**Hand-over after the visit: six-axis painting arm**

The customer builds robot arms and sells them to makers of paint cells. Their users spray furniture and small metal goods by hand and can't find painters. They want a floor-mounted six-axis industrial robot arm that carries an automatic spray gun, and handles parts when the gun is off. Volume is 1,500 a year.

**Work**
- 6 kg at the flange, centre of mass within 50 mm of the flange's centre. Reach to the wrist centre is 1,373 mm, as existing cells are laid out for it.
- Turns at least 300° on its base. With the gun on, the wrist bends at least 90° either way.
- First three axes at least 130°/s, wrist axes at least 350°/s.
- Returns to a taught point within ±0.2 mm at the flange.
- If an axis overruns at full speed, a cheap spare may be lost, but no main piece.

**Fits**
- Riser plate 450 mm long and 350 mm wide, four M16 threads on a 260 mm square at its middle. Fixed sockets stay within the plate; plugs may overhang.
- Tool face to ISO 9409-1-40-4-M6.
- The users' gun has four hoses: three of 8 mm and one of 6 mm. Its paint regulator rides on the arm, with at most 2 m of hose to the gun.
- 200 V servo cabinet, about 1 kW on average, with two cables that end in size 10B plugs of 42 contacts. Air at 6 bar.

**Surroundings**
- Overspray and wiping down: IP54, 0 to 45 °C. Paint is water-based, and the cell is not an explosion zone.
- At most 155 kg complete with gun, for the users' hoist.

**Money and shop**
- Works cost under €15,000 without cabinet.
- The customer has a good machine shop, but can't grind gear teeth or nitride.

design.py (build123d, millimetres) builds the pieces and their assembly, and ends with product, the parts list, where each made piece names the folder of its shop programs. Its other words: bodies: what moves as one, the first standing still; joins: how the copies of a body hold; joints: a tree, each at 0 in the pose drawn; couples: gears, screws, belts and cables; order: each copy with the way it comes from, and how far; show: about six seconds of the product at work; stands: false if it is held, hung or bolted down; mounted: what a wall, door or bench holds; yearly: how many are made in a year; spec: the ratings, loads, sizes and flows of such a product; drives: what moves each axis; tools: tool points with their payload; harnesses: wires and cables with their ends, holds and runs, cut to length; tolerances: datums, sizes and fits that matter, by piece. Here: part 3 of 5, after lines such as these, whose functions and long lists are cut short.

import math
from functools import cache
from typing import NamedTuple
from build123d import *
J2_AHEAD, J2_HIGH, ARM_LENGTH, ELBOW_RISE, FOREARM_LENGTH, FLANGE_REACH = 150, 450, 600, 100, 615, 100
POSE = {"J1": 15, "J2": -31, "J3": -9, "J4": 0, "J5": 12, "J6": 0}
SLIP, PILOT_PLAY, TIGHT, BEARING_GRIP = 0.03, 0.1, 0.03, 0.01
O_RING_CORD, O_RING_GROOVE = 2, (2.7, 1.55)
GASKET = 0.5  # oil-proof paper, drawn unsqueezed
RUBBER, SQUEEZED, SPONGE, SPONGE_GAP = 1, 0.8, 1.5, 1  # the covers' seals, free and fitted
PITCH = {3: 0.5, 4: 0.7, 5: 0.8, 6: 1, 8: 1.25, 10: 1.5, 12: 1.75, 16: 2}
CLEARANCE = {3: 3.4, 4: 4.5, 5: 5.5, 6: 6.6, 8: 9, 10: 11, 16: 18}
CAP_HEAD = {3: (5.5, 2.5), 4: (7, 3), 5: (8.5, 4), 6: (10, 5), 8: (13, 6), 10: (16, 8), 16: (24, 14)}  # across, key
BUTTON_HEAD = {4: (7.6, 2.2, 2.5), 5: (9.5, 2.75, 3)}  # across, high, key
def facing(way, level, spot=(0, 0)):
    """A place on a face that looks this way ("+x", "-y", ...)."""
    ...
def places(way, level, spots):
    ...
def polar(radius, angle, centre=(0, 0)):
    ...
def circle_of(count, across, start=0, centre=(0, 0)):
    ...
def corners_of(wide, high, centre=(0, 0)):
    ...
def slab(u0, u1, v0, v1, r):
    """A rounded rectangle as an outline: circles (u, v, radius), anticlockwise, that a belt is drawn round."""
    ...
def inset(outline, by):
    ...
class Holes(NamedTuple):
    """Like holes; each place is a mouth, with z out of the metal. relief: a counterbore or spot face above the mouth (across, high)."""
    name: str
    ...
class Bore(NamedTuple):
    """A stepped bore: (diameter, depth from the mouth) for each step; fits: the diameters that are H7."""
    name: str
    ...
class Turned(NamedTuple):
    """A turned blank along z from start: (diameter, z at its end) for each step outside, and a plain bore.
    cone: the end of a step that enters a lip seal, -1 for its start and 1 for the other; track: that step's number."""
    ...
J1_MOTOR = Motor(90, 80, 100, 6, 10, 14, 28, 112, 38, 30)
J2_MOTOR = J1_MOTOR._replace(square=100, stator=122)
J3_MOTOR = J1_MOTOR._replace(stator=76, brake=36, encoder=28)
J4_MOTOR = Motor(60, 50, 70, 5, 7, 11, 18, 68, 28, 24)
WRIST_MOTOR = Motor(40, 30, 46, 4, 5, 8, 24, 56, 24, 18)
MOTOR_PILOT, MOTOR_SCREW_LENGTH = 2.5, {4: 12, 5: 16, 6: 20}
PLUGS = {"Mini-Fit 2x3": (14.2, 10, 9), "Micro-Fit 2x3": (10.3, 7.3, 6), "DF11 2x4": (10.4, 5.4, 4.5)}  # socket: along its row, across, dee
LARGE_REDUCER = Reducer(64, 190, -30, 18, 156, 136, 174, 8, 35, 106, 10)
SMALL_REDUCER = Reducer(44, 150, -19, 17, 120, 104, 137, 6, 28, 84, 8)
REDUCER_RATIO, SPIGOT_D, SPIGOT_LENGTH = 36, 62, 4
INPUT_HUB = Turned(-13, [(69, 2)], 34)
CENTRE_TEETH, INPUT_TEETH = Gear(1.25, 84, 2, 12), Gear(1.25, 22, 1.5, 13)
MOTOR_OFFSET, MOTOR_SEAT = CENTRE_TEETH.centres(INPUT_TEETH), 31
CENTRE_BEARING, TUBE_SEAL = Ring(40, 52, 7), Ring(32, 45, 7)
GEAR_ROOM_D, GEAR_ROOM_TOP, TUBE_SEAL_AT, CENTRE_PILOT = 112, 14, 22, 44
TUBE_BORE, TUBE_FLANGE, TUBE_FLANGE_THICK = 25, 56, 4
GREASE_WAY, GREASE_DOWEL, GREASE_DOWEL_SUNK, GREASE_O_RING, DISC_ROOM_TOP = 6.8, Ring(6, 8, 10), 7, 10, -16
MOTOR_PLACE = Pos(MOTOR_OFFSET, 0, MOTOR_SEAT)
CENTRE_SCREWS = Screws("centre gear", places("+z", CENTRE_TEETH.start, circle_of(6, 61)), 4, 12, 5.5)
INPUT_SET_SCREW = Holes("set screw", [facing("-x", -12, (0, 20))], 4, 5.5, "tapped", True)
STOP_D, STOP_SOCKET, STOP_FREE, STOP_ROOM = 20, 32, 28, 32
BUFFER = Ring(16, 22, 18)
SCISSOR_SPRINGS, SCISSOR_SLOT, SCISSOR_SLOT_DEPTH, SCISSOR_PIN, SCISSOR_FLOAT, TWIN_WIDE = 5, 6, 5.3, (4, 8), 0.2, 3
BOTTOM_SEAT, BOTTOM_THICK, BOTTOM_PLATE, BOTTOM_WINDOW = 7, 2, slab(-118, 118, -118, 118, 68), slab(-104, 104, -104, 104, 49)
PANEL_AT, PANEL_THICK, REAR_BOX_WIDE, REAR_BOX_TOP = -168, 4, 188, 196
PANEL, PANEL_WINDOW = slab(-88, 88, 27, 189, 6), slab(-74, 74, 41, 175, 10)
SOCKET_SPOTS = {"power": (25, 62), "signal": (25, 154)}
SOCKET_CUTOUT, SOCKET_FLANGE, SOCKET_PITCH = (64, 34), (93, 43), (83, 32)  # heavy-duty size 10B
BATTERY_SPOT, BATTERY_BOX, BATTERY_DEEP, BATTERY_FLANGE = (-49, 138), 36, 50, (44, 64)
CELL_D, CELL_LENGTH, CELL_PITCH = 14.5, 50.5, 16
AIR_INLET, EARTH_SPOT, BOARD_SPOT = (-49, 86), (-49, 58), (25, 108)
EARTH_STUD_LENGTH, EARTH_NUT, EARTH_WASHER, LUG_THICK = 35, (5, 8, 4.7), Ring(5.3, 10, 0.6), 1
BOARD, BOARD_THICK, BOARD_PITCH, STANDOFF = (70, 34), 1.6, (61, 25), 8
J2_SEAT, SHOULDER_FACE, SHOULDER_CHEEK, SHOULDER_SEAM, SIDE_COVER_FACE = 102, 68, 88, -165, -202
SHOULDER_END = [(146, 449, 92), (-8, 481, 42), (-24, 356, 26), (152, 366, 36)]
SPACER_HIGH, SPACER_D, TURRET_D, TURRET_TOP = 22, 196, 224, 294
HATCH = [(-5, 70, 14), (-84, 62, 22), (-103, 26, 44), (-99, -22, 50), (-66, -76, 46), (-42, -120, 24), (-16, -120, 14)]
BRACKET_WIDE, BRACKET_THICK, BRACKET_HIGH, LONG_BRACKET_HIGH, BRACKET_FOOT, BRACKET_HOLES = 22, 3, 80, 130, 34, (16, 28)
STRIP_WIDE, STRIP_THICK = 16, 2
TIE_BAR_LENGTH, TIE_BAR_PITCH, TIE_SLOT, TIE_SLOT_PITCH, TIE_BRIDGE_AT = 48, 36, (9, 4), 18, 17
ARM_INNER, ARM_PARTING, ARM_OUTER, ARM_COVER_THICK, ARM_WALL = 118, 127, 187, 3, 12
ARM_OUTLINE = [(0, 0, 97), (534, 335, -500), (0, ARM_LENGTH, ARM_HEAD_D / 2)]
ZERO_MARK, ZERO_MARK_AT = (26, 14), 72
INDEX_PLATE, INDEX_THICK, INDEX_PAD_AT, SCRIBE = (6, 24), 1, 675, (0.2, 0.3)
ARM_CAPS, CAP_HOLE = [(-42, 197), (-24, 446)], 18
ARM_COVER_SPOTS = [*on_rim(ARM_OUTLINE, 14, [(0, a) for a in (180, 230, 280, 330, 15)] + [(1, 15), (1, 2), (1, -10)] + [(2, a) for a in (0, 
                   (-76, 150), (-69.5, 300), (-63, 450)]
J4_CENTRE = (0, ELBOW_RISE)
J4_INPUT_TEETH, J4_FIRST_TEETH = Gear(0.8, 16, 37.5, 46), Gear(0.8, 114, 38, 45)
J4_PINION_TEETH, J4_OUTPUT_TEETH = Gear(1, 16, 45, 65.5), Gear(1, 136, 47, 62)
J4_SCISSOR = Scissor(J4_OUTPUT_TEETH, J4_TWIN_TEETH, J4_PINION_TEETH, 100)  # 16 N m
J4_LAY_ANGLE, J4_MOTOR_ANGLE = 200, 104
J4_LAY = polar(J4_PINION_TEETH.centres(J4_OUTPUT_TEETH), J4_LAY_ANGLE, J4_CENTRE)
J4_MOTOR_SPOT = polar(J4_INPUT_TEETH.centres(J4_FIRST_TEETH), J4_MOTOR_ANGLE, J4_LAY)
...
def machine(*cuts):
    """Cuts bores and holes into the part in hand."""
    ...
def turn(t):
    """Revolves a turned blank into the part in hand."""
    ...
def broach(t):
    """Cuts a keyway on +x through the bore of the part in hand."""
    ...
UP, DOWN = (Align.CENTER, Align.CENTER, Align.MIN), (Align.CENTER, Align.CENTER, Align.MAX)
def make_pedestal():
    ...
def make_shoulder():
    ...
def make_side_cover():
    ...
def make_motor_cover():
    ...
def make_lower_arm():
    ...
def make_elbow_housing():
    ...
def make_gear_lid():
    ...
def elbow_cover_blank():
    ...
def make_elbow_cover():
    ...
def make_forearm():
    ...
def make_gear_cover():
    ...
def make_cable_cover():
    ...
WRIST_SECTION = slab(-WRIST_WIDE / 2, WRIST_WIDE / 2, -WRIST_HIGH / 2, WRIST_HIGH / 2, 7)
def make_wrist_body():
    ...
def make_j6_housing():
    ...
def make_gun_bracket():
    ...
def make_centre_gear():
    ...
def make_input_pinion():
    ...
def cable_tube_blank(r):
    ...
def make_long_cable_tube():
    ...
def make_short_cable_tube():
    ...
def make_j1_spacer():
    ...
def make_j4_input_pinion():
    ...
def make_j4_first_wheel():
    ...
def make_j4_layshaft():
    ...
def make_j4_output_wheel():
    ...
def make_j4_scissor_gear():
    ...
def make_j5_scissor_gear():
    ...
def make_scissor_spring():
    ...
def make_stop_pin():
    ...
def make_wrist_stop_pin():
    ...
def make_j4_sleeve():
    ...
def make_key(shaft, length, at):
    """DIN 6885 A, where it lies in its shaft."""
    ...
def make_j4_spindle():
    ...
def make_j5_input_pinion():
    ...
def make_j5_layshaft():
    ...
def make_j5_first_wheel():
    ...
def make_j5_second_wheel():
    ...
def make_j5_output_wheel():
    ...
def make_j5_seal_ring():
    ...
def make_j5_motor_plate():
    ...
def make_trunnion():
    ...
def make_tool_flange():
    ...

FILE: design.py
# ================================================================ gaskets, sheet metal and board
def gasket(outline, window, screws, spots, thick=RUBBER):
    with BuildPart() as part:
        with BuildSketch():
            add(belt(outline))
            add(belt(window), mode=Mode.SUBTRACT)
            with Locations(*spots):
                Circle(CLEARANCE[screws.size] / 2, mode=Mode.SUBTRACT)
        extrude(amount=thick)
    return part.part


def make_gear_cover_gasket():
    return gasket(GEAR_CHEEK, inset(GEAR_CHEEK, CHEEK_RIM + 0.5), GEAR_COVER_SCREWS, GEAR_COVER_SPOTS + GEAR_COVER_DOWEL_SPOTS, GASKET)


def make_motor_plate_gasket():
    return gasket([(0, 0, J5_PLATE_D / 2 - 0.2)], [(0, 0, J5_MOTOR_WAY / 2)], J5_PLATE_SCREWS, J5_PLATE_SPOTS, GASKET)


def make_bottom_gasket():
    return gasket(BOTTOM_PLATE, BOTTOM_WINDOW, BOTTOM_SCREWS, BOTTOM_SPOTS)


def make_panel_gasket():
    return gasket(PANEL, PANEL_WINDOW, PANEL_SCREWS, PANEL_SPOTS)


def make_side_cover_gasket():
    return gasket(SHOULDER_END, inset(SHOULDER_END, 17), SIDE_COVER_SCREWS, SIDE_COVER_SPOTS)


def make_motor_cover_gasket():
    return gasket(HATCH, inset(HATCH, 13.5), HATCH_SCREWS, HATCH_SPOTS)


def make_arm_cover_gasket():
    return gasket(inset(ARM_OUTLINE, 6), inset(ARM_OUTLINE, 21), ARM_COVER_SCREWS, ARM_COVER_SPOTS)


def make_cable_cover_gasket():
    return gasket(CABLE_CHEEK, inset(CABLE_CHEEK, CHEEK_RIM), CABLE_COVER_SCREWS, CABLE_COVER_SPOTS)


def make_back_plate_gasket():
    return gasket(inset(WRIST_SECTION, 0.5), slab(-43.5, 43.5, -39, 39, 24), BACK_PLATE_SCREWS, WRIST_CORNERS)


def make_elbow_cover_gasket():
    with BuildPart() as part:
        add(gasket(BULKHEAD, inset(BULKHEAD, 15), ELBOW_COVER_SCREWS, ELBOW_COVER_SPOTS))
        with BuildSketch(), Locations(J4_MOTOR_SPOT):
            RectangleRounded(J4_MOTOR.square + 3, J4_MOTOR.square + 3, 6)
        extrude(amount=RUBBER, mode=Mode.SUBTRACT)
        split(bisect_by=across("x", J3_MOTOR_LEVEL), keep=Keep.BOTTOM)
    return part.part


def make_elbow_cover_strip():
    """Sponge strip, stuck along the cover's open edge."""
    with BuildPart() as part:
        extrude(elbow_cover_blank().faces().filter_by(Plane.XZ).sort_by(Axis.Y)[-1], SPONGE)
    return part.part


def make_bottom_plate():
    with BuildPart() as part:
        with BuildSketch(across("z", BOTTOM_SEAT - SQUEEZED)):
            add(belt(BOTTOM_PLATE))
        extrude(amount=-BOTTOM_THICK)
        machine(BOTTOM_SCREWS.clear())
    return part.part


def make_connector_panel():
    with BuildPart() as part:
        with BuildSketch(across("x", PANEL_FACE)):
            add(belt(PANEL))
            with Locations(*SOCKET_SPOTS.values()):
                RectangleRounded(*SOCKET_CUTOUT, 2, mode=Mode.SUBTRACT)
            with Locations(BATTERY_SPOT):
                RectangleRounded(BATTERY_BOX + 1, BATTERY_BOX + 1, 3, mode=Mode.SUBTRACT)
            with Locations(AIR_INLET):
                Circle(12.5 / 2, mode=Mode.SUBTRACT)
        extrude(amount=PANEL_THICK)
        machine(PANEL_SCREWS.clear(), *PANEL_CUTS)
    return part.part


def make_arm_cover():
    with BuildPart() as part:
        with BuildSketch(across("y", ARM_OUTER + SQUEEZED)):
            add(belt(inset(ARM_OUTLINE, 6)))
        extrude(amount=-ARM_COVER_THICK)
        machine(ARM_COVER_SCREWS.clear())
    return part.part


def make_wrist_back_plate():
    with BuildPart() as part:
        with BuildSketch(across("x", BACK_PLATE_SEAT)):
            add(belt(inset(WRIST_SECTION, 0.5)))
        extrude(amount=-ARM_COVER_THICK)
        machine(BACK_PLATE_SCREWS.clear())
    return part.part


def scribed_plate(size, thick):
    with BuildPart() as part:
        with BuildSketch():
            RectangleRounded(*size, 1.5)
        extrude(amount=thick)
        with Locations((0, 0, thick)):
            Box(size[0], *SCRIBE, align=DOWN, mode=Mode.SUBTRACT)
    return part.part


def make_zero_mark():
    with BuildPart() as part:
        add(scribed_plate(ZERO_MARK, ARM_COVER_THICK))
        machine(ZERO_MARK_SCREWS.clear())
    return part.part


def make_index_plate():
    return scribed_plate(INDEX_PLATE, INDEX_THICK)


def angle_section(foot, high, thick, angle=90, radius=0):
    """An L of sheet with its heel at the origin, bent on this radius, or on one thickness."""
    inner, tip, radius = (thick * math.tan(math.radians(angle / 2)), thick), polar(high, 180 - angle), radius or thick
    with BuildSketch() as section:
        Polygon((0, 0), (foot, 0), (foot, thick), inner, polar(thick, 90 - angle, tip), tip, align=None)
        fillet(section.vertices().sort_by_distance((*inner, 0))[0], radius)
        fillet(section.vertices().sort_by_distance((0, 0, 0))[0], radius + thick)
    return section.sketch


TIE_NOTCH_D, TIE_FROM_TIP = 6, 10


def cable_bracket(high):
    with BuildPart() as part:
        extrude(Plane.XZ * angle_section(BRACKET_FOOT, high, BRACKET_THICK), BRACKET_WIDE / 2, both=True)
        with BuildSketch(Plane.YZ):
            with Locations(*circle_of(2, BRACKET_WIDE, 0, (0, high - TIE_FROM_TIP))):
                Circle(TIE_NOTCH_D / 2)
            with Locations((0, high - TIE_FROM_TIP - TIE_SLOT_PITCH / 2)):
                SlotOverall(*TIE_SLOT)
        extrude(amount=BRACKET_THICK, mode=Mode.SUBTRACT)
        machine(BRACKET_SCREWS.clear())
    return part.part


def make_cable_bracket():
    return cable_bracket(BRACKET_HIGH)


def make_long_cable_bracket():
    return cable_bracket(LONG_BRACKET_HIGH)


def make_tie_bar():
    with BuildPart() as part:
        with BuildSketch():
            RectangleRounded(TIE_BAR_LENGTH, STRIP_WIDE, 4)
            with GridLocations(TIE_SLOT_PITCH, 0, 2, 1):
                SlotOverall(*TIE_SLOT, rotation=90, mode=Mode.SUBTRACT)
        extrude(amount=STRIP_THICK)
        machine(TIE_BAR_SCREWS.clear())
    return part.part


SUPPORT_FOOT = 54
SUPPORT_OUTLINE = [(SUPPORT_WIDE / 2 - 5, PAD_TOP - 10, 5), (SUPPORT_WIDE / 2 - 5, PAD_TOP + 20, 5), (0, PAD_TOP + REGULATOR_HIGH, 30),
                   (5 - SUPPORT_WIDE / 2, PAD_TOP + 20, 5), (5 - SUPPORT_WIDE / 2, PAD_TOP - 10, 5)]

def make_hose_support():
    heel = Plane((SUPPORT_AT, 0, PAD_TOP + BOOM_THICK), (-1, 0, 0), (0, 1, 0))
    with BuildPart() as part:
        extrude(heel * angle_section(SUPPORT_FOOT, 2 * REGULATOR_HIGH, SUPPORT_THICK), SUPPORT_WIDE, both=True)
        add(prism("x", SUPPORT_OUTLINE, 0, SUPPORT_AT + 1), mode=Mode.INTERSECT)
        machine(SUPPORT_SCREWS.clear(), REGULATOR_SCREWS.clear())
    return part.part


def make_hose_boom():
    neck, rim, rise = BOOM_END - BOOM_NECK, BOOM_TOP - BOOM_HIGH, BOOM_TOP - PAD_TOP
    heels = [(Plane((0, BOOM_WEB + BOOM_THICK, PAD_TOP), (0, -1, 0), (-1, 0, 0)), BOOM_FOOT), (Plane((0, BOOM_WEB, BOOM_TOP), (0, 1, 0), (-1, 0, 0)), BOOM_WIDE)]
    with BuildPart() as part:
        for heel, flange in heels:
            extrude(heel * angle_section(flange, rise / 2, BOOM_THICK, radius=BOOM_BEND), neck, dir=(1, 0, 0))
        with Locations((SUPPORT_AT, 0, rim)):
            Box(neck, 2 * BOOM_FOOT, rise, align=(Align.MIN, Align.CENTER, Align.MAX), mode=Mode.SUBTRACT)
        nose = Plane(BOOM_TAB_FRAME.position, (-1, 0, 0), (0, -1, 0))
        extrude(nose * angle_section(BOOM_NECK, BOOM_TAB_LENGTH, BOOM_THICK, BOOM_TAB_ANGLE, BOOM_BEND), BOOM_TAB / 2, both=True)
        with BuildSketch(*(Plane(place) for place in BOOM_TIE_PLACES)):
            with GridLocations(0, BOOM_SLOT_PITCH, 1, 2):
                SlotOverall(*BOOM_SLOT)
        extrude(amount=BOOM_THICK, mode=Mode.SUBTRACT)
        machine(SUPPORT_SCREWS.clear())
    return part.part


def make_backup_board():
    with BuildPart() as part:
        with BuildSketch():
            Rectangle(*BOARD)
            with GridLocations(*BOARD_PITCH, 2, 2):
                Circle(1.6, mode=Mode.SUBTRACT)
        extrude(amount=BOARD_THICK)
    return part.part


# ================================================================ bought: motors
def socket_places(m):
    """Mouths of the power and the encoder socket, with their plugs; z points out, x along the row."""
    s, back = m.square, m.stator + m.brake
    if m is WRIST_MOTOR:
        return [(Plane((x, 0, back + m.encoder), (0, 1, 0), (0, 0, 1)).location, plug) for x, plug in ((0.35 * s, "Micro-Fit 2x3"), (-0.2 * s, "DF11 2x4"))]
    return [(Plane((x, 0.3 * s, back + m.encoder / 2), (0, 0, 1), (0, 1, 0)).location, plug) for x, plug in ((0.35 * s, "Mini-Fit 2x3"), (-0.1 * s, "DF11 2x4"))]


def cut_socket(place, plug):
    with Locations(place):
        Box(*PLUGS[plug], align=DOWN, mode=Mode.SUBTRACT)


def groove(bore, level):
    """The groove of an O-ring in a face that looks down."""
    wide, deep = O_RING_GROOVE
    r = bore / 2 - 0.2
    return spun([(r, level), (r + wide, level), (r + wide, level + deep), (r, level + deep)])


def make_motor_stator(m):
    s, back = m.square, m.stator + m.brake
    with BuildPart() as part:
        with BuildSketch():
            RectangleRounded(s, s, s / 20)
        extrude(amount=back)
        with BuildSketch(Plane.XY.offset(m.flange)):
            notch = CAP_HEAD[m.screw][0] / 2 + 1
            with Locations(*circle_of(4, m.circle + 2 * math.sqrt(2) * notch, 45)):
                RectangleRounded(4 * notch, 4 * notch, notch)
        extrude(amount=back, mode=Mode.SUBTRACT)
        Cylinder(m.pilot / 2 - 0.01, MOTOR_PILOT, align=DOWN)
        add(prism("z", slab(0.21 * s, 0.49 * s, -0.3 * s, 0.3 * s, 0.07 * s), back, back + m.encoder))
        gap, shaft = 0.27 * s + 0.5, m.shaft / 2 + 0.03
        add(spun([(0, -MOTOR_PILOT), (shaft, -MOTOR_PILOT), (shaft, m.flange + 4), (gap, m.flange + 4), (gap, m.stator - 5), (shaft, m.stator - 5),
                  (shaft, m.stator), (0.38 * s, m.stator), (0.38 * s, back - 3), (shaft, back - 3), (shaft, back), (0, back)]), mode=Mode.SUBTRACT)
        add(groove(m.pilot + 2, 0), mode=Mode.SUBTRACT)
        machine(motor_screws(m).clear())
        cut_socket(*socket_places(m)[0])
    return part.part


def motor_key(m):
    length = {14: 20, 11: 12, 8: 14}[m.shaft]
    return make_key(m.shaft, length, length / 2 + 1 - m.shaft_length)


def make_motor_rotor(m):
    with BuildPart() as part:
        turn(Turned(-m.shaft_length, [(m.shaft, m.flange + 5), (0.54 * m.square, m.stator - 6), (m.shaft, m.stator + m.brake + 6)]))
        add(motor_key(m), mode=Mode.SUBTRACT)
    return part.part


def make_motor_brake(m):
    with BuildPart() as part:
        turn(Turned(m.stator, [(0.76 * m.square, m.stator + m.brake - 3)], m.shaft + 0.4))
    return part.part


def make_motor_encoder(m):
    s, back = m.square, m.stator + m.brake
    with BuildPart() as part:
        add(prism("z", slab(-0.44 * s, 0.2 * s, -0.3 * s, 0.3 * s, 0.14 * s), back, back + m.encoder, edge=0.04 * s))
        with Locations((0, 0, back)):
            Cylinder(m.shaft / 2 + 0.2, 7, align=UP, mode=Mode.SUBTRACT)
        cut_socket(*socket_places(m)[1])
    return part.part


# ================================================================ bought: reducers
def make_reducer_case(r):
    with BuildPart() as part:
        turn(Turned(2 - r.length, [(r.pilot, r.flange_at - r.flange_thick), (r.flange, r.flange_at), (r.pilot - 0.02, -0.5)], r.carrier + 0.1))
        add(groove(r.pilot + 2, r.flange_at - O_RING_GROOVE[1]), mode=Mode.SUBTRACT)
        machine(case_screws(r).clear())
    return part.part


def make_reducer_carrier(r):
    with BuildPart() as part:
        turn(Turned(-r.length - SPIGOT_LENGTH, [(SPIGOT_D - 0.02, -r.length), (r.carrier, -1)], TUBE_SEAL.bore + SLIP))
        add(groove(TUBE_SEAL.bore, -r.length - SPIGOT_LENGTH), mode=Mode.SUBTRACT)
        machine(Bore("input", Location(), [(INPUT_HUB.steps[0][0] + 0.1, 0.1 - INPUT_HUB.start)]), carrier_screws(r).tapped(), tube_screws(r).tapped())
        # The room of the discs and main bearings, with the unit's grease passages into it and out of it
        port, inner, floor = carrier_port(r), (r.carrier_circle - GREASE_DOWEL.outside) / 2, -r.length / 2
        add([spun([(inner, floor), (r.carrier, floor), (r.carrier, DISC_ROOM_TOP), (inner, DISC_ROOM_TOP)]), port * groove(GREASE_O_RING, 0)], mode=Mode.SUBTRACT)
        machine(Holes("way in", [Pos(0, -r.carrier_circle / 2, 0)], GREASE_DOWEL.bore, -DISC_ROOM_TOP),
                Bore("way out", port * facing("-z", 0), [(GREASE_DOWEL.outside, GREASE_DOWEL_SUNK), (GREASE_DOWEL.bore, r.length / 2)]))
    return part.part


def make_reducer_input():
    with BuildPart() as part:
        turn(INPUT_HUB)
        machine(Bore("pilot", Pos(0, 0, INPUT_HUB.end), [(CENTRE_PILOT, 3.5)], (CENTRE_PILOT,)), CENTRE_SCREWS.tapped())
    return part.part


def make_circular_spline():
    with BuildPart() as part:
        turn(Turned(60, [(J6_PILOT - 0.02, J6_NOSE_END), (J6_CASE_D, J6_CASE_FACE), (62, J6_OUTPUT_FACE - 1)], J6_OUTPUT_D + 0.1))
        add(groove(J6_PILOT + 2, J6_NOSE_END), mode=Mode.SUBTRACT)
        machine(J6_CASE_SCREWS.clear())
    return part.part


def make_flexspline():
    with BuildPart() as part:
        turn(Turned(61, [(J6_OUTPUT_D, J6_OUTPUT_FACE), (FLANGE_RECESS - 0.02, J6_OUTPUT_FACE + 3)]))
        machine(Bore("cup", facing("-z", 61), [(42.2, 16)]), FLANGE_SCREWS.tapped())
    return part.part


def make_wave_generator():
    blank = Turned(50, [(18, 60), (42, 70)], WRIST_MOTOR.shaft)
    with BuildPart() as part:
        turn(blank)
        broach(blank)
        machine(J6_SET_SCREW)
    return part.part


# ================================================================ bought: bearings and seals
def race(b):
    return b.bore + 0.32 * (b.outside - b.bore)


def make_inner_ring(b):
    with BuildPart() as part:
        Cylinder(race(b) / 2, b.width, align=UP)
        Hole(b.bore / 2)
    return part.part


def make_outer_ring(b):
    shield, land, r = race(b) / 2 + 0.05, (b.bore + b.outside - race(b)) / 2, b.outside / 2
    with BuildPart() as part:
        add(spun([(land, 0), (r, 0), (r, b.width), (land, b.width), (land, b.width - 0.3), (shield, b.width - 0.3), (shield, 0.3), (land, 0.3)]))
    return part.part


def make_crossed_roller_inner():
    with BuildPart() as part:
        turn(Turned(J5_BEARING_AT, [(52, GEAR_FLOOR)], J5_BEARING.bore))
        machine(J5_WHEEL_SCREWS.clear())
    return part.part


def make_crossed_roller_outer():
    with BuildPart() as part:
        turn(Turned(J5_BEARING_AT, [(J5_BEARING.outside - 0.01, GEAR_FLOOR)], 52.1))
        machine(J5_BEARING_SCREWS.clear(4))
    return part.part


def make_lip_seal(s):
    a, b, w = s.bore / 2, s.outside / 2, s.width
    with BuildPart() as part:
        add(spun([(a + 1, 0), (b, 0), (b, w), (b - 1.5, w), (b - 1.5, 1.5), (a + 2.5, 1.5), (a + 2.5, w - 1), (a + 0.8, w - 1), (a, w - 2), (a, w - 3)]))
    return part.part


def make_o_ring(bore):
    with BuildPart() as part:
        Torus((bore + O_RING_CORD) / 2, O_RING_CORD / 2)
    return part.part


# ================================================================ bought: fasteners and fittings
def hexagon(flats, start, end, mode=Mode.ADD):
    corners = circle_of(6, flats / math.cos(math.radians(30)))
    extrude(Face(Wire.make_polygon([(*p, start) for p in corners])), end - start, dir=(0, 0, 1), mode=mode)


@cache
def make_screw(standard, size, length):
    r, tip = size / 2, 0.6 * PITCH[size]
    if standard == "ISO4762":
        (head, key), high = CAP_HEAD[size], size
        crown = [(head / 2, 0.9 * high), (head / 2 - 0.09 * high, high)]
    else:
        head, high, key = BUTTON_HEAD[size]
        crown = [(head / 2, 0.15 * high), (0.455 * head, 0.4 * high), (0.35 * head, 0.75 * high), (0.21 * head, high)]
    with BuildPart() as part:
        add(spun([(0, -length), (r - tip, -length), (r, tip - length), (r, 0), (head / 2, 0), *crown, (0, high)]))
        hexagon(key, 0.45 * high, high, Mode.SUBTRACT)
    return part.part


def make_stud(size, length):
    with BuildPart() as part:
        turn(Turned(-length, [(size, 0)]))
    return part.part


def make_set_screw(size):
    with BuildPart() as part:
        turn(Turned(-5, [(size, 0)]))
        hexagon(size / 2, -2, 0, Mode.SUBTRACT)
    return part.part


def make_ring(bore, outside, high):
    """Washers, shims, standoffs, dowels and cells."""
    with BuildPart() as part:
        Cylinder(outside / 2, high, align=UP)
        if bore:
            Hole(bore / 2)
        else:
            chamfer(part.edges().filter_by(GeomType.CIRCLE), 0.4)
    return part.part


def make_nut(size, flats, high):
    with BuildPart() as part:
        hexagon(flats, 0, high)
        Hole(size / 2)
    return part.part


def make_locknut():
    with BuildPart() as part:
        turn(Turned(-LOCKNUT.width, [(LOCKNUT.outside, -2), (race(J4_REAR_BEARING) - 0.5, 0)], LOCKNUT.bore))
        with PolarLocations(LOCKNUT.outside / 2, 4):
            Box(5, 6, LOCKNUT.width, align=DOWN, mode=Mode.SUBTRACT)
    return part.part


def make_grease_nipple():
    with BuildPart() as part:
        add(spun([(0, -5.5), (4, -5.5), (4, 3), (2, 5), (2, 6), (3.2, 8), (2, 10), (0, 10)]))
        hexagon(9, 0, 3)
    return part.part


def make_screw_plug(size, head, high):
    with BuildPart() as part:
        turn(Turned(-8, [(size, 0), (head, high)]))
        hexagon(size / 2, 0, high, Mode.SUBTRACT)
    return part.part


def make_taper_plug():
    with BuildPart() as part:
        turn(Turned(-8, [(8, 0)]))
        hexagon(4, -4, 0, Mode.SUBTRACT)
    return part.part


def make_cable_bush(hole, head):
    with BuildPart() as part:
        Cylinder(hole / 2, 10, align=DOWN)
        Cylinder(head / 2, 3, align=UP)
        Hole(hole / 2 - 0.7)
        fillet(part.faces().sort_by(Axis.Z)[-1].inner_wires()[0].edges(), (head - hole) / 2 + 0.5)
    return part.part


def make_hole_cap():
    with BuildPart() as part:
        turn(Turned(-9, [(CAP_HOLE + 0.5, 0), (CAP_HOLE + 8, 3)]))
        machine(Bore("hollow", facing("-z", -9), [(CAP_HOLE - 4, 9)]))
    return part.part


def make_tie_mount():
    with BuildPart() as part:
        add(prism("z", slab(-6, 6, -24, 6, 2), 0, 3))
        with Locations((0, -TIE_BRIDGE_AT, 3)):
            Box(8, 12, 3, align=UP)
            Box(5, 12, 1.6, align=UP, mode=Mode.SUBTRACT)
        Hole(CLEARANCE[4] / 2)
    return part.part


UNION_OUT, UNION_IN, UNION_MOUTH = 18, 20, facing("-y", -17, (0, 11.5))


def make_air_union():
    with BuildPart() as part:
        turn(Turned(-UNION_IN, [(10, -16), (12, UNION_OUT)]))
        hexagon(17, 0, 5)
        add(UNION_MOUTH * boss("z", (0, 0), 10, -17, 0, edge=1))
        machine(Holes("air way", [facing("-z", -UNION_IN)], 4.2, UNION_IN + 14.5), Holes("air way", [UNION_MOUTH], 4, 17))
    return part.part


SOCKET_INSERT, SOCKET_HIGH = 14, 28


def make_panel_socket():
    wide, high = SOCKET_CUTOUT
    with BuildPart() as part:
        with BuildSketch():
            RectangleRounded(*SOCKET_FLANGE, 4)
            with GridLocations(*SOCKET_PITCH, 2, 2):
                Circle(CLEARANCE[4] / 2, mode=Mode.SUBTRACT)
        extrude(amount=SOCKET_SCREWS.grip)
        with BuildSketch():
            RectangleRounded(wide + 8, high + 8, 5)
        extrude(amount=SOCKET_HIGH)
        with BuildSketch(Plane.XY.offset(SOCKET_HIGH)):
            RectangleRounded(wide + 2, high + 2, 3)
        extrude(amount=-14, mode=Mode.SUBTRACT)
        with Locations((0, 0, 14)), GridLocations(8, 4.5, 7, 6):
            Cylinder(0.8, 13, align=UP)
        with BuildSketch():
            RectangleRounded(wide - 1, high - 1, 3)
        extrude(amount=-SOCKET_INSERT)
        with Locations(*[(x, y, 20) for x, y in corners_of(40, high + 9)]):
            Cylinder(2.5, 4, rotation=(90, 0, 0))
    return part.part


def make_battery_box():
    with BuildPart() as part:
        with BuildSketch():
            RectangleRounded(*BATTERY_FLANGE, 4)
            with GridLocations(0, 54, 1, 2):
                Circle(CLEARANCE[4] / 2, mode=Mode.SUBTRACT)
        extrude(amount=BATTERY_SCREWS.grip)
        with BuildSketch():
            RectangleRounded(BATTERY_BOX, BATTERY_BOX, 6)
        extrude(amount=-BATTERY_DEEP)
        mouth = Pos(0, 0, BATTERY_SCREWS.grip)
        machine(Holes("cells", places("+z", 0, corners_of(CELL_PITCH, CELL_PITCH)), CELL_D + 0.3, CELL_LENGTH).on(mouth), BATTERY_LID_SCREW._replace(places=[mouth]).tapped())
    return part.part


def make_battery_lid():
    with BuildPart() as part:
        add(prism("z", slab(-20, 20, -20, 20, 6), 0, BATTERY_LID_SCREW.grip, edge=1.5))
        Hole(CLEARANCE[4] / 2)
    return part.part


GUN_X, MANIFOLD_AT, GUN_PORT_AT, REGULATOR_AT = FLANGE_REACH + GUN_AT, GUN_SHELF - 28, GUN_SHELF - 14, PAD_TOP + REGULATOR_HIGH
GUN_STUBS = {"paint": (GUN_X + 8, 1), "return": (GUN_X + 8, -1), "air": (GUN_X - 18, 1), "trigger": (GUN_X - 42, 1)}  # where each elbow is screwed in, and on which side; the trigger has one too, so its hose clears the folded wrist
GUN_PORTS = {name: Plane((x - 11, side * 32, GUN_PORT_AT - 22), z_dir=(-1, 0, -2)).location for name, (x, side) in GUN_STUBS.items()}
PAINT_INLET, PAINT_OUTLET = (facing(side, y, (SUPPORT_AT + 12, REGULATOR_AT)) for side, y in (("+y", 52), ("-y", -52)))
PILOT_PORT = Plane((SUPPORT_AT + 71, 10, REGULATOR_AT - 10), z_dir=(0, 1, -1)).location


def gun_block(low, high):
    return prism("x", slab(-22, 22, low, high, 1.5), GUN_X - 32, GUN_X + 32, edge=1)


def make_spray_gun():
    axis = (0, GUN_AXIS)
    with BuildPart() as part:
        add(gun_block(GUN_AXIS - 24, MANIFOLD_AT))
        for d, start, end in ((34, 32, 38), (36, 46, 54), (24, 54, 60)):
            add(boss("x", axis, d, GUN_X + start, GUN_X + end, edge=1.5))
        add(facing("+x", GUN_X + 38, axis) * make_nut(4, 36, 8))
        add(boss("x", axis, 8, GUN_X + 32, GUN_X + 62, edge=1))
        for side in (-1, 1):
            add(prism("x", slab(side * 9 - 3, side * 9 + 3, GUN_AXIS - 4, GUN_AXIS + 4, 2), GUN_X + 54, GUN_X + 70, 3))
    return part.part


def make_gun_cylinder():
    with BuildPart() as part:
        for d, start, end in ((43, -32, -60), (45, -60, -84), (10, -84, -94), (18, -94, -104)):
            add(boss("x", (0, GUN_AXIS), d, GUN_X + start, GUN_X + end, edge=1))
        with BuildSketch(Plane(facing("-x", GUN_X - 60, (0, GUN_AXIS)))):
            with PolarLocations(45 / 2, 48):
                Rectangle(1.2, 1.2, rotation=45)
        extrude(amount=24, mode=Mode.SUBTRACT)
    return part.part


def make_gun_manifold():
    with BuildPart() as part:
        add([gun_block(MANIFOLD_AT, GUN_SHELF - 7), gun_block(GUN_SHELF - 7, GUN_SHELF)])
        add([boss("y", (x, GUN_PORT_AT), 12, 0, side * 28) for x, side in GUN_STUBS.values()])
        for port in GUN_PORTS.values():
            with Locations(port * Pos(0, 0, -14)):
                Box(15, 15, 19, align=DOWN)
            add([port * boss("z", (0, 0), 11, -15, 0), port * Pos(0, 0, -12) * make_nut(10, 15, 11)])
        add(boss("x", (0, GUN_PORT_AT), 14, GUN_X - 31, GUN_X - 54, edge=1))
        machine(GUN_SCREWS.tapped())
    return part.part


def make_regulator():
    centre = (0, REGULATOR_AT)
    with BuildPart() as part:
        add(boss("x", centre, 60, SUPPORT_AT, SUPPORT_AT + 22))
        add(boss("x", centre, REGULATOR_D, SUPPORT_AT + 22, SUPPORT_AT + 40, edge=2))
        add(boss("x", centre, 74, SUPPORT_AT + 40, SUPPORT_AT + 64, 8, 5))
        add([boss("x", spot, 7, SUPPORT_AT + 38, SUPPORT_AT + 44) for spot in circle_of(6, 82, 30, centre)])
        add([boss("x", centre, 12, SUPPORT_AT + 64, SUPPORT_AT + 78, edge=1), PILOT_PORT * boss("z", (0, 0), 9, -14, 0, edge=1)])
        for port in (PAINT_INLET, PAINT_OUTLET):
            add([port * boss("z", (0, 0), 11, -24, 0), port * Pos(0, 0, -12) * make_nut(10, 15, 11)])
        machine(REGULATOR_SCREWS.tapped())
    return part.part


BASE = Location()
SHOULDER = Rot(0, 0, POSE["J1"])
ARM = SHOULDER * Pos(J2_AHEAD, 0, J2_HIGH) * Rot(0, POSE["J2"], 0)
ELBOW = ARM * Pos(0, 0, ARM_LENGTH) * Rot(0, -POSE["J3"], 0)
FOREARM = ELBOW * Pos(0, 0, ELBOW_RISE) * Rot(POSE["J4"], 0, 0)
WRIST = FOREARM * Pos(FOREARM_LENGTH, 0, 0) * Rot(0, -POSE["J5"], 0)
TOOL = WRIST * Rot(POSE["J6"], 0, 0)
GUN_MOUNT = TOOL * Rot(GUN_TURN, 0, 0)


def meshing(toward, gear, mate, phase=0):
    """How the mate is turned to mesh with a gear that is turned by phase, from which it lies toward this angle."""
    return toward + 180 + (180 + (toward - phase) * gear.teeth) / mate.teeth


def up(z):
    return Pos(0, 0, z)


def spin(angle):
    return Rot(0, 0, angle)


def screwed(screws, *frames):
    return [frame * head * make_screw(screws.standard, screws.size, screws.length) for frame in frames for head in screws.heads]


MAIN_REDUCERS = [LARGE_REDUCER, LARGE_REDUCER, SMALL_REDUCER]
MAIN_DRIVES = [SHOULDER * J1_DRIVE, SHOULDER * J2_DRIVE, ELBOW * J3_DRIVE]
CARRIERS = [BASE * J1_DRIVE, ARM * J2_ON_ARM, ARM * J3_ON_ARM]
MAIN_MOTORS = [drive * MOTOR_PLACE * spin(angle) for drive, angle in zip(MAIN_DRIVES, (0, -90, 180))]
MAIN_ROTORS = [drive * MOTOR_PLACE * spin(meshing(0, CENTRE_TEETH, INPUT_TEETH)) for drive in MAIN_DRIVES]
MAIN_PINIONS = [rotor * up(-MOTOR_SEAT) for rotor in MAIN_ROTORS]
J4_AXIS, J4_LAY_AXIS, SPINDLE = ELBOW * facing("+x", 0, J4_CENTRE), ELBOW * facing("+x", 0, J4_LAY), FOREARM * ALONG_X
J4_PINION = ELBOW * facing("+x", 0, J4_MOTOR_SPOT) * spin(meshing(J4_MOTOR_ANGLE, J4_FIRST_TEETH, J4_INPUT_TEETH))
J4_STATOR, J4_ROTOR = ELBOW * J4_MOTOR_PLACE, J4_PINION * facing("-z", 0)
J5_AXIS, J5_OUTPUT, J5_PLATE = FOREARM * J5_FRAME, WRIST * ALONG_Y, FOREARM * J5_MOTOR_FRAME
J5_FIRST_AXIS, J5_SECOND_AXIS = (FOREARM * facing("+y", 0, spot) for spot in (J5_FIRST, J5_SECOND))
J5_PINION = J5_PLATE * spin(meshing(180, J5_FIRST_TEETH, J5_INPUT_TEETH))
J6_AXIS, J6_OUTPUT = WRIST * ALONG_X, TOOL * ALONG_X
WRIST_STATORS = [J5_PLATE * J5_MOTOR_PLACE * spin(90), WRIST * J6_MOTOR_PLACE * spin(90)]
WRIST_ROTORS = [J5_PINION * J5_MOTOR_PLACE, WRIST * J6_MOTOR_PLACE]
J4_LAY_BEARINGS = [J4_LAY_AXIS * up(z) for z in (GEAR_CASE_FLOOR - J4_LAY_BEARING.width, LID_AT)]
SMALL_BEARINGS = [*(J5_FIRST_AXIS * up(z) for z in (GEAR_FLOOR - SMALL_BEARING.width, GEAR_ROOF)), J4_PINION * up(LID_AT)]
J5_SECOND_BEARINGS = [J5_SECOND_AXIS * up(z) for z in (GEAR_FLOOR - J5_SECOND_BEARING.width, GEAR_ROOF)]
THIN_BEARINGS = [*(drive * up(GEAR_ROOM_TOP) for drive in MAIN_DRIVES), J5_AXIS * up(CABLE_FLOOR)]
SET_SCREWS = [*(pinion * INPUT_SET_SCREW.places[0] for pinion in MAIN_PINIONS), J4_PINION * J4_SET_SCREW.places[0] * up(-0.5), J5_PINION * J5_SET_SCREW.places[0],
              WRIST * J6_PORT]
BRACKETS = [PEDESTAL_BRACKET, *(SHOULDER * p for p in SHOULDER_BRACKETS), ELBOW * ELBOW_BRACKET]
STOPS = [J1_STOP, SHOULDER * J2_STOP, ARM * J3_STOP]
SCISSOR_PINS = [frame * pin for frame, s in ((SPINDLE, J4_SCISSOR), (J5_OUTPUT, J5_SCISSOR)) for pin in s.pins]
TUBE_BUSHES = [c * mouth for c, r in zip(CARRIERS, MAIN_REDUCERS) for mouth in (facing("-z", cable_tube_blank(r).start), up(cable_tube_blank(r).end))]
TIE_BARS, TIE_MOUNTS = [ARM * p for p in ARM_TIE_BARS], [FOREARM * FOREARM_TIE_MOUNT, ELBOW * ELBOW_TIE_MOUNT]
AIR_UNIONS = [facing("-x", PANEL_FACE, AIR_INLET) * spin(-90), ELBOW * facing("+y", ELBOW_WALL_OUTER - 2, AIR_OUTLET)]
GREASE_NIPPLES = [SHOULDER * J1_GREASE, SHOULDER * J2_GREASE, ELBOW * J3_GREASE, ELBOW * J4_GREASE, FOREARM * J5_GREASE]
GREASE_OUTLETS = [J1_OUTLET.mouth, ARM * J2_OUTLET.mouth, ARM * J3_OUTLET.mouth, ELBOW * J4_OUTLET, FOREARM * J5_OUTLET]
CARRIER_PORTS = [c * carrier_port(r) for c, r in zip(CARRIERS, MAIN_REDUCERS)]
BATTERY, BOARD_PLACE = facing("-x", PANEL_FACE, BATTERY_SPOT), facing("+x", PANEL_FACE + STANDOFF, BOARD_SPOT)
EARTH_POINTS = [PEDESTAL_EARTH, ARM * ARM_EARTH]
STUD_WASHERS = [side * up(z) for side in EARTH_STUD_SIDES for z in (0, EARTH_LUG_AT + LUG_THICK)]
O_RING_SUNK = O_RING_GROOVE[1] - O_RING_CORD / 2
TUBE_O_RINGS = [c * up(O_RING_SUNK - r.length - SPIGOT_LENGTH) for c, r in zip(CARRIERS, MAIN_REDUCERS)]

if __name__ == "__main__":
    def copies_of(piece, frames):
        return [frame * piece for frame in frames]

    assembly = Compound(children=[
        BASE * make_pedestal(),  # Pedestal-1
        *copies_of(make_ring(17, 30, 3), ANCHOR_SCREWS.heads),  # Anchor washer
        *screwed(ANCHOR_SCREWS, up(3)),  # Anchor screw
        VENT_PORT * make_screw_plug(10, 16, 4),  # Vent plug-1
        BASE * make_bottom_plate(),  # Bottom plate-1
        up(BOTTOM_SEAT - RUBBER) * make_bottom_gasket(),  # Bottom gasket-1

        *screwed(BOTTOM_SCREWS, BASE),  # Bottom plate screw
        facing("+x", PANEL_AT - RUBBER) * make_panel_gasket(),  # Panel gasket-1
        BASE * make_connector_panel(),  # Connector panel-1
        *screwed(PANEL_SCREWS, BASE),  # Panel screw
        facing("-x", PANEL_FACE, SOCKET_SPOTS["power"]) * make_panel_socket(),  # Power socket-1
        facing("-x", PANEL_FACE, SOCKET_SPOTS["signal"]) * make_panel_socket(),  # Signal socket-1
        *screwed(SOCKET_SCREWS, BASE),  # Socket screw
        BATTERY * make_battery_box(),  # Battery box-1
        *screwed(BATTERY_SCREWS, BASE),  # Battery box screw
        *copies_of(make_ring(0, CELL_D, CELL_LENGTH), [BATTERY * Pos(*p, BATTERY_SCREWS.grip - CELL_LENGTH) for p in corners_of(CELL_PITCH, CELL_PITCH)]),  # Backup cell
        BATTERY_LID_SCREW.places[0] * make_battery_lid(),  # Battery lid-1
        *screwed(BATTERY_LID_SCREW, BASE),  # Battery lid screw
        EARTH_STUD_SIDES[0] * up((EARTH_STUD_LENGTH - PANEL_THICK) / 2) * make_stud(EARTH_STUD_THREAD.d, EARTH_STUD_LENGTH),  # Earth stud-1
        *copies_of(make_ring(*EARTH_WASHER), STUD_WASHERS + EARTH_POINTS),  # Earth washer
        *copies_of(make_nut(*EARTH_NUT), [washer * up(EARTH_WASHER.width) for washer in STUD_WASHERS]),  # Earth nut
        *screwed(EARTH_SCREW, *EARTH_POINTS),  # Earth screw
        *copies_of(make_ring(3, 4.2, STANDOFF), [p * up(-STANDOFF) for p in BOARD_SCREWS.places]),  # Standoff
        BOARD_PLACE * make_backup_board(),  # Backup board-1
        *screwed(BOARD_SCREWS, BASE),  # Board screw
        *copies_of(make_air_union(), AIR_UNIONS),  # Air union
        *copies_of(make_nut(12, 18, 6), [p * up(-6 - wall) for p, wall in zip(AIR_UNIONS, (PANEL_THICK, 7))]),  # Air union nut

        SHOULDER * make_shoulder(),  # Shoulder-1
        MAIN_DRIVES[0] * make_j1_spacer(),  # J1 spacer-1
        SHOULDER * make_side_cover(),  # Side cover-1
        SHOULDER * facing("-y", SHOULDER_SEAM) * make_side_cover_gasket(),  # Side cover gasket-1
        *screwed(SIDE_COVER_SCREWS, SHOULDER),  # Side cover screw
        SHOULDER * HATCH_SEAT * make_motor_cover(),  # Motor cover-1
        SHOULDER * HATCH_SEAT * make_motor_cover_gasket(),  # Motor cover gasket-1
        *screwed(HATCH_SCREWS, SHOULDER * HATCH_SEAT),  # Motor cover screw
        *copies_of(make_reducer_case(LARGE_REDUCER), MAIN_DRIVES[:2]),  # Main reducer case
        *copies_of(make_reducer_carrier(LARGE_REDUCER), CARRIERS[:2]),  # Main reducer carrier
        *copies_of(make_reducer_input(), MAIN_DRIVES[:2]),  # Main reducer input
        MAIN_DRIVES[2] * make_reducer_case(SMALL_REDUCER),  # J3 reducer case-1
        CARRIERS[2] * make_reducer_carrier(SMALL_REDUCER),  # J3 reducer carrier-1
        MAIN_DRIVES[2] * make_reducer_input(),  # J3 reducer input-1
        *copies_of(make_o_ring(LARGE_REDUCER.pilot + 2), [d * up(LARGE_REDUCER.flange_at - O_RING_SUNK) for d in MAIN_DRIVES[:2]]),  # Main reducer O ring
        MAIN_DRIVES[2] * up(SMALL_REDUCER.flange_at - O_RING_SUNK) * make_o_ring(SMALL_REDUCER.pilot + 2),  # J3 reducer O ring-1
        MAIN_DRIVES[0] * up(J1_SPACER.end + O_RING_SUNK) * make_o_ring(LARGE_REDUCER.pilot + 2),  # Main reducer O ring-3
        *screwed(case_screws(LARGE_REDUCER, SPACER_HIGH), MAIN_DRIVES[0]),  # J1 case screw
        *screwed(case_screws(LARGE_REDUCER), MAIN_DRIVES[1]),  # J2 case screw
        *screwed(case_screws(SMALL_REDUCER), MAIN_DRIVES[2]),  # J3 case screw
        *screwed(carrier_screws(LARGE_REDUCER), *CARRIERS[:2]),  # Main carrier screw
        *screwed(carrier_screws(SMALL_REDUCER), CARRIERS[2]),  # J3 carrier screw
        *copies_of(make_long_cable_tube(), CARRIERS[:2]),  # Long cable tube
        CARRIERS[2] * make_short_cable_tube(),  # Short cable tube-1
        *copies_of(make_o_ring(TUBE_SEAL.bore), TUBE_O_RINGS),  # Tube O ring
        *screwed(tube_screws(LARGE_REDUCER), *CARRIERS[:2]),  # Tube screw
        *screwed(tube_screws(SMALL_REDUCER), CARRIERS[2]),  # Tube screw
        *copies_of(make_lip_seal(TUBE_SEAL), [d * facing("-z", TUBE_SEAL_AT + TUBE_SEAL.width) for d in MAIN_DRIVES]),  # Tube seal
        *copies_of(make_centre_gear(), MAIN_DRIVES),  # Centre gear
        *screwed(CENTRE_SCREWS, *MAIN_DRIVES),  # Centre gear screw with thread lock
        *copies_of(make_inner_ring(CENTRE_BEARING), THIN_BEARINGS),  # Bearing 6808 inner
        *copies_of(make_outer_ring(CENTRE_BEARING), THIN_BEARINGS),  # Bearing 6808 outer
        *copies_of(make_input_pinion(), MAIN_PINIONS),  # Input pinion
        *copies_of(motor_key(J1_MOTOR), MAIN_ROTORS),  # Main motor key
        *copies_of(make_set_screw(4), SET_SCREWS),  # Set screw with thread lock
        MAIN_MOTORS[0] * make_motor_stator(J1_MOTOR),  # J1 motor stator-1
        MAIN_ROTORS[0] * make_motor_rotor(J1_MOTOR),  # J1 motor rotor-1
        MAIN_MOTORS[0] * make_motor_brake(J1_MOTOR),  # J1 motor brake-1
        MAIN_MOTORS[0] * make_motor_encoder(J1_MOTOR),  # J1 motor encoder-1
        MAIN_MOTORS[1] * make_motor_stator(J2_MOTOR),  # J2 motor stator-1
        MAIN_ROTORS[1] * make_motor_rotor(J2_MOTOR),  # J2 motor rotor-1
        MAIN_MOTORS[1] * make_motor_brake(J2_MOTOR),  # J2 motor brake-1
        MAIN_MOTORS[1] * make_motor_encoder(J2_MOTOR),  # J2 motor encoder-1
        MAIN_MOTORS[2] * make_motor_stator(J3_MOTOR),  # J3 motor stator-1
        MAIN_ROTORS[2] * make_motor_rotor(J3_MOTOR),  # J3 motor rotor-1
        MAIN_MOTORS[2] * make_motor_brake(J3_MOTOR),  # J3 motor brake-1
        MAIN_MOTORS[2] * make_motor_encoder(J3_MOTOR),  # J3 motor encoder-1
        *copies_of(make_o_ring(J1_MOTOR.pilot + 2), [m * up(O_RING_SUNK) for m in MAIN_MOTORS]),  # Motor O ring
        *screwed(motor_screws(J1_MOTOR), *MAIN_MOTORS),  # Main motor screw
        *copies_of(make_stop_pin(), STOPS),  # Stop pin
        *copies_of(make_ring(*BUFFER), [stop * up(STOP_FREE) for stop in STOPS]),  # Stop buffer
        *copies_of(make_grease_nipple(), GREASE_NIPPLES),  # Grease nipple
        *copies_of(make_screw_plug(8, 12, 3), GREASE_OUTLETS[3:]),  # Grease outlet plug
        *copies_of(make_taper_plug(), [outlet * up(-0.5) for outlet in GREASE_OUTLETS[:3]]),  # Reducer outlet plug
        *copies_of(make_ring(*GREASE_DOWEL), [port * up(GREASE_DOWEL_SUNK - GREASE_DOWEL.width) for port in CARRIER_PORTS]),  # Grease dowel
        *copies_of(make_o_ring(GREASE_O_RING), [port * up(O_RING_SUNK) for port in CARRIER_PORTS]),  # Grease O ring
        *copies_of(make_cable_bush(TUBE_BORE, 28.5), TUBE_BUSHES),  # Tube bush
        *copies_of(make_long_cable_bracket(), BRACKETS[::2]),  # Long cable bracket
        *copies_of(make_cable_bracket(), BRACKETS[1::2]),  # Cable bracket
        *screwed(BRACKET_SCREWS, *BRACKETS),  # Cable bracket screw
        *copies_of(make_tie_bar(), TIE_BARS),  # Tie bar
        *screwed(TIE_BAR_SCREWS, *TIE_BARS),  # Tie bar screw

        ARM * make_lower_arm(),  # Lower arm-1
        ARM * make_arm_cover(),  # Arm cover-1
        ARM * facing("-y", ARM_OUTER + RUBBER) * make_arm_cover_gasket(),  # Arm cover gasket-1
        *screwed(ARM_COVER_SCREWS, ARM),  # Arm cover screw
        *copies_of(make_hole_cap(), [ARM * p for p in places("-y", ARM_INNER, ARM_CAPS)]),  # Hole cap
        ARM * ZERO_MARK_PLACE * make_zero_mark(),  # Zero mark-1
        *screwed(ZERO_MARK_SCREWS, ARM * ZERO_MARK_PLACE),  # Zero mark screw

        ELBOW * make_elbow_housing(),  # Elbow housing-1
        ELBOW * make_elbow_cover(),  # Elbow cover-1
        ELBOW * facing("+x", -RUBBER) * make_elbow_cover_gasket(),  # Elbow cover gasket-1
        ELBOW * make_elbow_cover_strip(),  # Elbow cover seal strip-1
        *screwed(ELBOW_COVER_SCREWS, ELBOW),  # Elbow cover screw
        ELBOW * make_gear_lid(),  # Gear lid-1
        *screwed(LID_SCREWS, ELBOW),  # Lid screw
        *copies_of(make_ring(0, 6, 16), [ELBOW * p for p in places("+x", LID_AT - 10, LID_DOWEL_SPOTS)]),  # Lid dowel
        J4_STATOR * make_motor_stator(J4_MOTOR),  # J4 motor stator-1
        J4_ROTOR * make_motor_rotor(J4_MOTOR),  # J4 motor rotor-1
        J4_ROTOR * motor_key(J4_MOTOR),  # J4 motor key-1
        J4_STATOR * make_motor_brake(J4_MOTOR),  # J4 motor brake-1
        J4_STATOR * make_motor_encoder(J4_MOTOR),  # J4 motor encoder-1
        *screwed(motor_screws(J4_MOTOR), J4_STATOR),  # J4 motor screw
        J4_STATOR * up(O_RING_SUNK) * make_o_ring(J4_MOTOR.pilot + 2),  # J4 motor O ring-1
        J4_PINION * make_j4_input_pinion(),  # J4 input pinion-1
        J4_LAY_AXIS * make_j4_first_wheel(),  # J4 first wheel-1
        J4_LAY_AXIS * spin(meshing(J4_LAY_ANGLE, J4_OUTPUT_TEETH, J4_PINION_TEETH, POSE["J4"] + J4_SCISSOR.lead / 2)) * make_j4_layshaft(),  # J4 layshaft-1
        *copies_of(make_inner_ring(J4_LAY_BEARING), J4_LAY_BEARINGS),  # Bearing 6000 inner
        *copies_of(make_outer_ring(J4_LAY_BEARING), J4_LAY_BEARINGS),  # Bearing 6000 outer
        SPINDLE * make_j4_output_wheel(),  # J4 output wheel-1
        SPINDLE * spin(J4_SCISSOR.lead) * make_j4_scissor_gear(),  # J4 scissor gear-1
        *copies_of(make_ring(2.4, *SCISSOR_PIN), [pin * up(TWIN_WIDE - SCISSOR_PIN[1]) for pin in SCISSOR_PINS]),  # Scissor pin
        *copies_of(make_scissor_spring(), [pin * facing("-y", -SCISSOR_PIN[0] / 2, (0, -SCISSOR_SLOT_DEPTH / 2)) for pin in SCISSOR_PINS]),  # Scissor spring
        SPINDLE * make_j4_spindle(),  # J4 spindle-1
        SPINDLE * make_key(J4_OUTPUT_WHEEL.bore, SPINDLE_KEY_LENGTH, SPINDLE_KEY_AT),  # Spindle key-1
        SPINDLE * make_j4_sleeve(),  # J4 sleeve-1
        SPINDLE * up(J4_REAR_BEARING.width) * make_ring(J4_REAR_BEARING.bore + 0.1, J4_REAR_SEAL.bore - 0.1, SHIM),  # Preload shim-1
        SPINDLE * make_locknut(),  # Locknut-1
        *screwed(FOREARM_SCREWS, SPINDLE),  # Forearm screw with thread lock
        J4_AXIS * make_inner_ring(J4_REAR_BEARING),  # Bearing 7008 inner-1
        J4_AXIS * make_outer_ring(J4_REAR_BEARING),  # Bearing 7008 outer-1
        J4_AXIS * up(J4_FRONT_BEARING_AT) * make_inner_ring(J4_FRONT_BEARING),  # Bearing 7010 inner-1
        J4_AXIS * up(J4_FRONT_BEARING_AT) * make_outer_ring(J4_FRONT_BEARING),  # Bearing 7010 outer-1
        J4_AXIS * up(J4_REAR_SEAL_AT) * make_lip_seal(J4_REAR_SEAL),  # J4 rear seal-1
        J4_AXIS * facing("-z", NOSE_END) * make_lip_seal(J4_FRONT_SEAL),  # J4 front seal-1

        FOREARM * make_forearm(),  # Forearm-1
        FOREARM * make_gear_cover(),  # Gear cover-1
        FOREARM * facing("-y", GEAR_COVER_SEAT) * make_gear_cover_gasket(),  # Gear cover gasket-1
        *screwed(GEAR_COVER_SCREWS, FOREARM),  # Gear cover screw
        *copies_of(make_ring(0, 4, 12), [FOREARM * p for p in places("+y", GEAR_CHEEK_FACE - 7, GEAR_COVER_DOWEL_SPOTS)]),  # Gear cover dowel
        FOREARM * make_cable_cover(),  # Cable cover-1
        FOREARM * facing("-y", CABLE_CHEEK_FACE) * make_cable_cover_gasket(),  # Cable cover gasket-1
        *screwed(CABLE_COVER_SCREWS, FOREARM),  # Cable cover screw
        *copies_of(make_tie_mount(), TIE_MOUNTS),  # Tie mount
        *screwed(TIE_MOUNT_SCREW, *TIE_MOUNTS),  # Tie mount screw
        *copies_of(make_motor_stator(WRIST_MOTOR), WRIST_STATORS),  # Wrist motor stator
        *copies_of(make_motor_rotor(WRIST_MOTOR), WRIST_ROTORS),  # Wrist motor rotor
        *copies_of(make_motor_brake(WRIST_MOTOR), WRIST_STATORS),  # Wrist motor brake
        *copies_of(make_motor_encoder(WRIST_MOTOR), WRIST_STATORS),  # Wrist motor encoder
        *copies_of(motor_key(WRIST_MOTOR), WRIST_ROTORS),  # Wrist motor key
        *screwed(motor_screws(WRIST_MOTOR), *WRIST_STATORS),  # Wrist motor screw
        *copies_of(make_o_ring(WRIST_MOTOR.pilot + 2), [m * up(O_RING_SUNK) for m in WRIST_STATORS]),  # Wrist motor O ring
        J5_PLATE * make_j5_motor_plate(),  # J5 motor plate-1
        J5_PLATE * up(J5_PLATE_SEAT) * make_motor_plate_gasket(),  # Motor plate gasket-1
        *screwed(J5_PLATE_SCREWS, J5_PLATE),  # Motor plate screw
        J5_PINION * make_j5_input_pinion(),  # J5 input pinion-1
        J5_FIRST_AXIS * make_j5_first_wheel(),  # J5 first wheel-1
        J5_FIRST_AXIS * spin(meshing(180, J5_SECOND_TEETH, J5_PINION_TEETH)) * facing("-z", GEAR_FLOOR + GEAR_ROOF) * make_j5_layshaft(),  # J5 layshaft-1
        J5_SECOND_AXIS * make_j5_second_wheel(),  # J5 second wheel-1
        J5_SECOND_AXIS * spin(meshing(180, J5_OUTPUT_TEETH, J5_PINION_TEETH, J5_SCISSOR.lead / 2 - POSE["J5"])) * make_j5_layshaft(),  # J5 layshaft-2
        *copies_of(make_inner_ring(SMALL_BEARING), SMALL_BEARINGS),  # Bearing 688 inner
        *copies_of(make_outer_ring(SMALL_BEARING), SMALL_BEARINGS),  # Bearing 688 outer
        *copies_of(make_inner_ring(J5_SECOND_BEARING), J5_SECOND_BEARINGS),  # Bearing 608 inner
        *copies_of(make_outer_ring(J5_SECOND_BEARING), J5_SECOND_BEARINGS),  # Bearing 608 outer
        J5_OUTPUT * make_j5_output_wheel(),  # J5 output wheel-1
        J5_OUTPUT * spin(J5_SCISSOR.lead) * make_j5_scissor_gear(),  # J5 scissor gear-1
        *screwed(J5_WHEEL_SCREWS, J5_OUTPUT),  # Output wheel screw with thread lock
        *copies_of(make_ring(*DRIVE_PIN), [J5_OUTPUT * p * up(-WHEEL_PIN_HOLES.depth) for p in WHEEL_PIN_HOLES.places]),  # Drive pin
        J5_OUTPUT * make_crossed_roller_inner(),  # Crossed roller bearing inner-1
        J5_AXIS * make_crossed_roller_outer(),  # Crossed roller bearing outer-1
        *screwed(J5_BEARING_SCREWS, J5_AXIS),  # J5 bearing screw
        J5_OUTPUT * make_j5_seal_ring(),  # J5 seal ring-1
        J5_AXIS * up(GEAR_FLOOR - 21) * make_lip_seal(J5_SEAL),  # J5 seal-1
        J5_OUTPUT * make_trunnion(),  # Trunnion-1
        *screwed(TRUNNION_SCREWS, J5_OUTPUT),  # Trunnion screw
        J5_OUTPUT * facing("-z", DRUM_FLOOR) * make_cable_bush(TRUNNION.bore, 22.2),  # Trunnion bush-1
        FOREARM * J5_STOP * up(-J5_STOP_PIN[1]) * make_ring(0, *J5_STOP_PIN),  # J5 stop pin-1
        *copies_of(make_wrist_stop_pin(), [FOREARM * J4_STOP * up(-J4_STOP_DEEP), GUN_MOUNT * GUN_STOP * up(-GUN_STOP_DEEP)]),  # Wrist stop pin
        WRIST * J6_STOP * up(-J6_STOP_DEEP) * make_ring(0, *J6_STOP_PIN),  # J6 stop pin-1
        *copies_of(make_index_plate(), [FOREARM * FORK_INDEX, WRIST * WRIST_INDEX]),  # Index plate

        WRIST * make_wrist_body(),  # Wrist body-1
        WRIST * make_wrist_back_plate(),  # Wrist back plate-1
        WRIST * facing("+x", WRIST_BACK - RUBBER) * make_back_plate_gasket(),  # Back plate gasket-1
        *screwed(BACK_PLATE_SCREWS, WRIST),  # Back plate screw with thread lock
        WRIST * make_j6_housing(),  # J6 housing-1
        J6_AXIS * up(WRIST_FRONT - O_RING_SUNK) * make_o_ring(J6_SPIGOT),  # J6 housing O ring-1
        *screwed(J6_HOUSING_SCREWS, WRIST),  # J6 housing screw
        J6_AXIS * make_circular_spline(),  # Circular spline-1
        J6_OUTPUT * make_flexspline(),  # Flexspline-1
        J6_AXIS * make_wave_generator(),  # Wave generator-1
        J6_AXIS * J6_SET_SCREW.places[0] * make_set_screw(3),  # J6 set screw with thread lock-1
        J6_AXIS * up(J6_NOSE_END + O_RING_SUNK) * make_o_ring(J6_PILOT + 2),  # J6 case O ring-1
        *screwed(J6_CASE_SCREWS, J6_AXIS),  # J6 case screw
        J6_OUTPUT * make_tool_flange(),  # Tool flange-1
        *screwed(FLANGE_SCREWS, J6_OUTPUT),  # Flange screw

        J6_OUTPUT * Pos(*TOOL_PIN_SPOT, FLANGE_REACH - 6) * make_ring(0, 6, 12),  # Tool pin-1
        GUN_MOUNT * make_gun_bracket(),  # Gun bracket-1
        *screwed(TOOL_SCREWS, J6_OUTPUT),  # Tool screw
        GUN_MOUNT * make_spray_gun(),  # Spray gun-1
        GUN_MOUNT * make_gun_cylinder(),  # Spray gun cylinder-1
        GUN_MOUNT * make_gun_manifold(),  # Spray gun manifold-1
        *screwed(GUN_SCREWS, GUN_MOUNT),  # Gun screw
        ELBOW * make_hose_boom(),  # Hose boom-1
        ELBOW * make_hose_support(),  # Hose support-1
        *screwed(SUPPORT_SCREWS, ELBOW),  # Support screw with thread lock
        ELBOW * make_regulator(),  # Paint regulator-1

        *screwed(REGULATOR_SCREWS, ELBOW),  # Regulator screw with thread lock
    ])


# ================================================================ the product
def at(frame, *p):
    return [round(v, 4) for v in (frame * Pos(*(p or (0, 0, 0)))).position]


def way(frame, *d):
    return [round(v, 7) for v in (frame * Pos(*(d or (0, 0, 1)))).position - frame.position]


def named(piece, count, lot=0):
    """The copies of a piece, lot by lot."""
    return [f"{piece}-{lot * count + k + 1}" for k in range(count)]


def made(name, material, finish, **more):
    return {name: {"folder": name.lower().replace(" ", "_"), "material": material, "finish": finish, **more}}


def bought(name, what, material, finish, grams, **more):
    return {name: {"bought": what, "material": material, "finish": finish, "grams": grams, **more}}
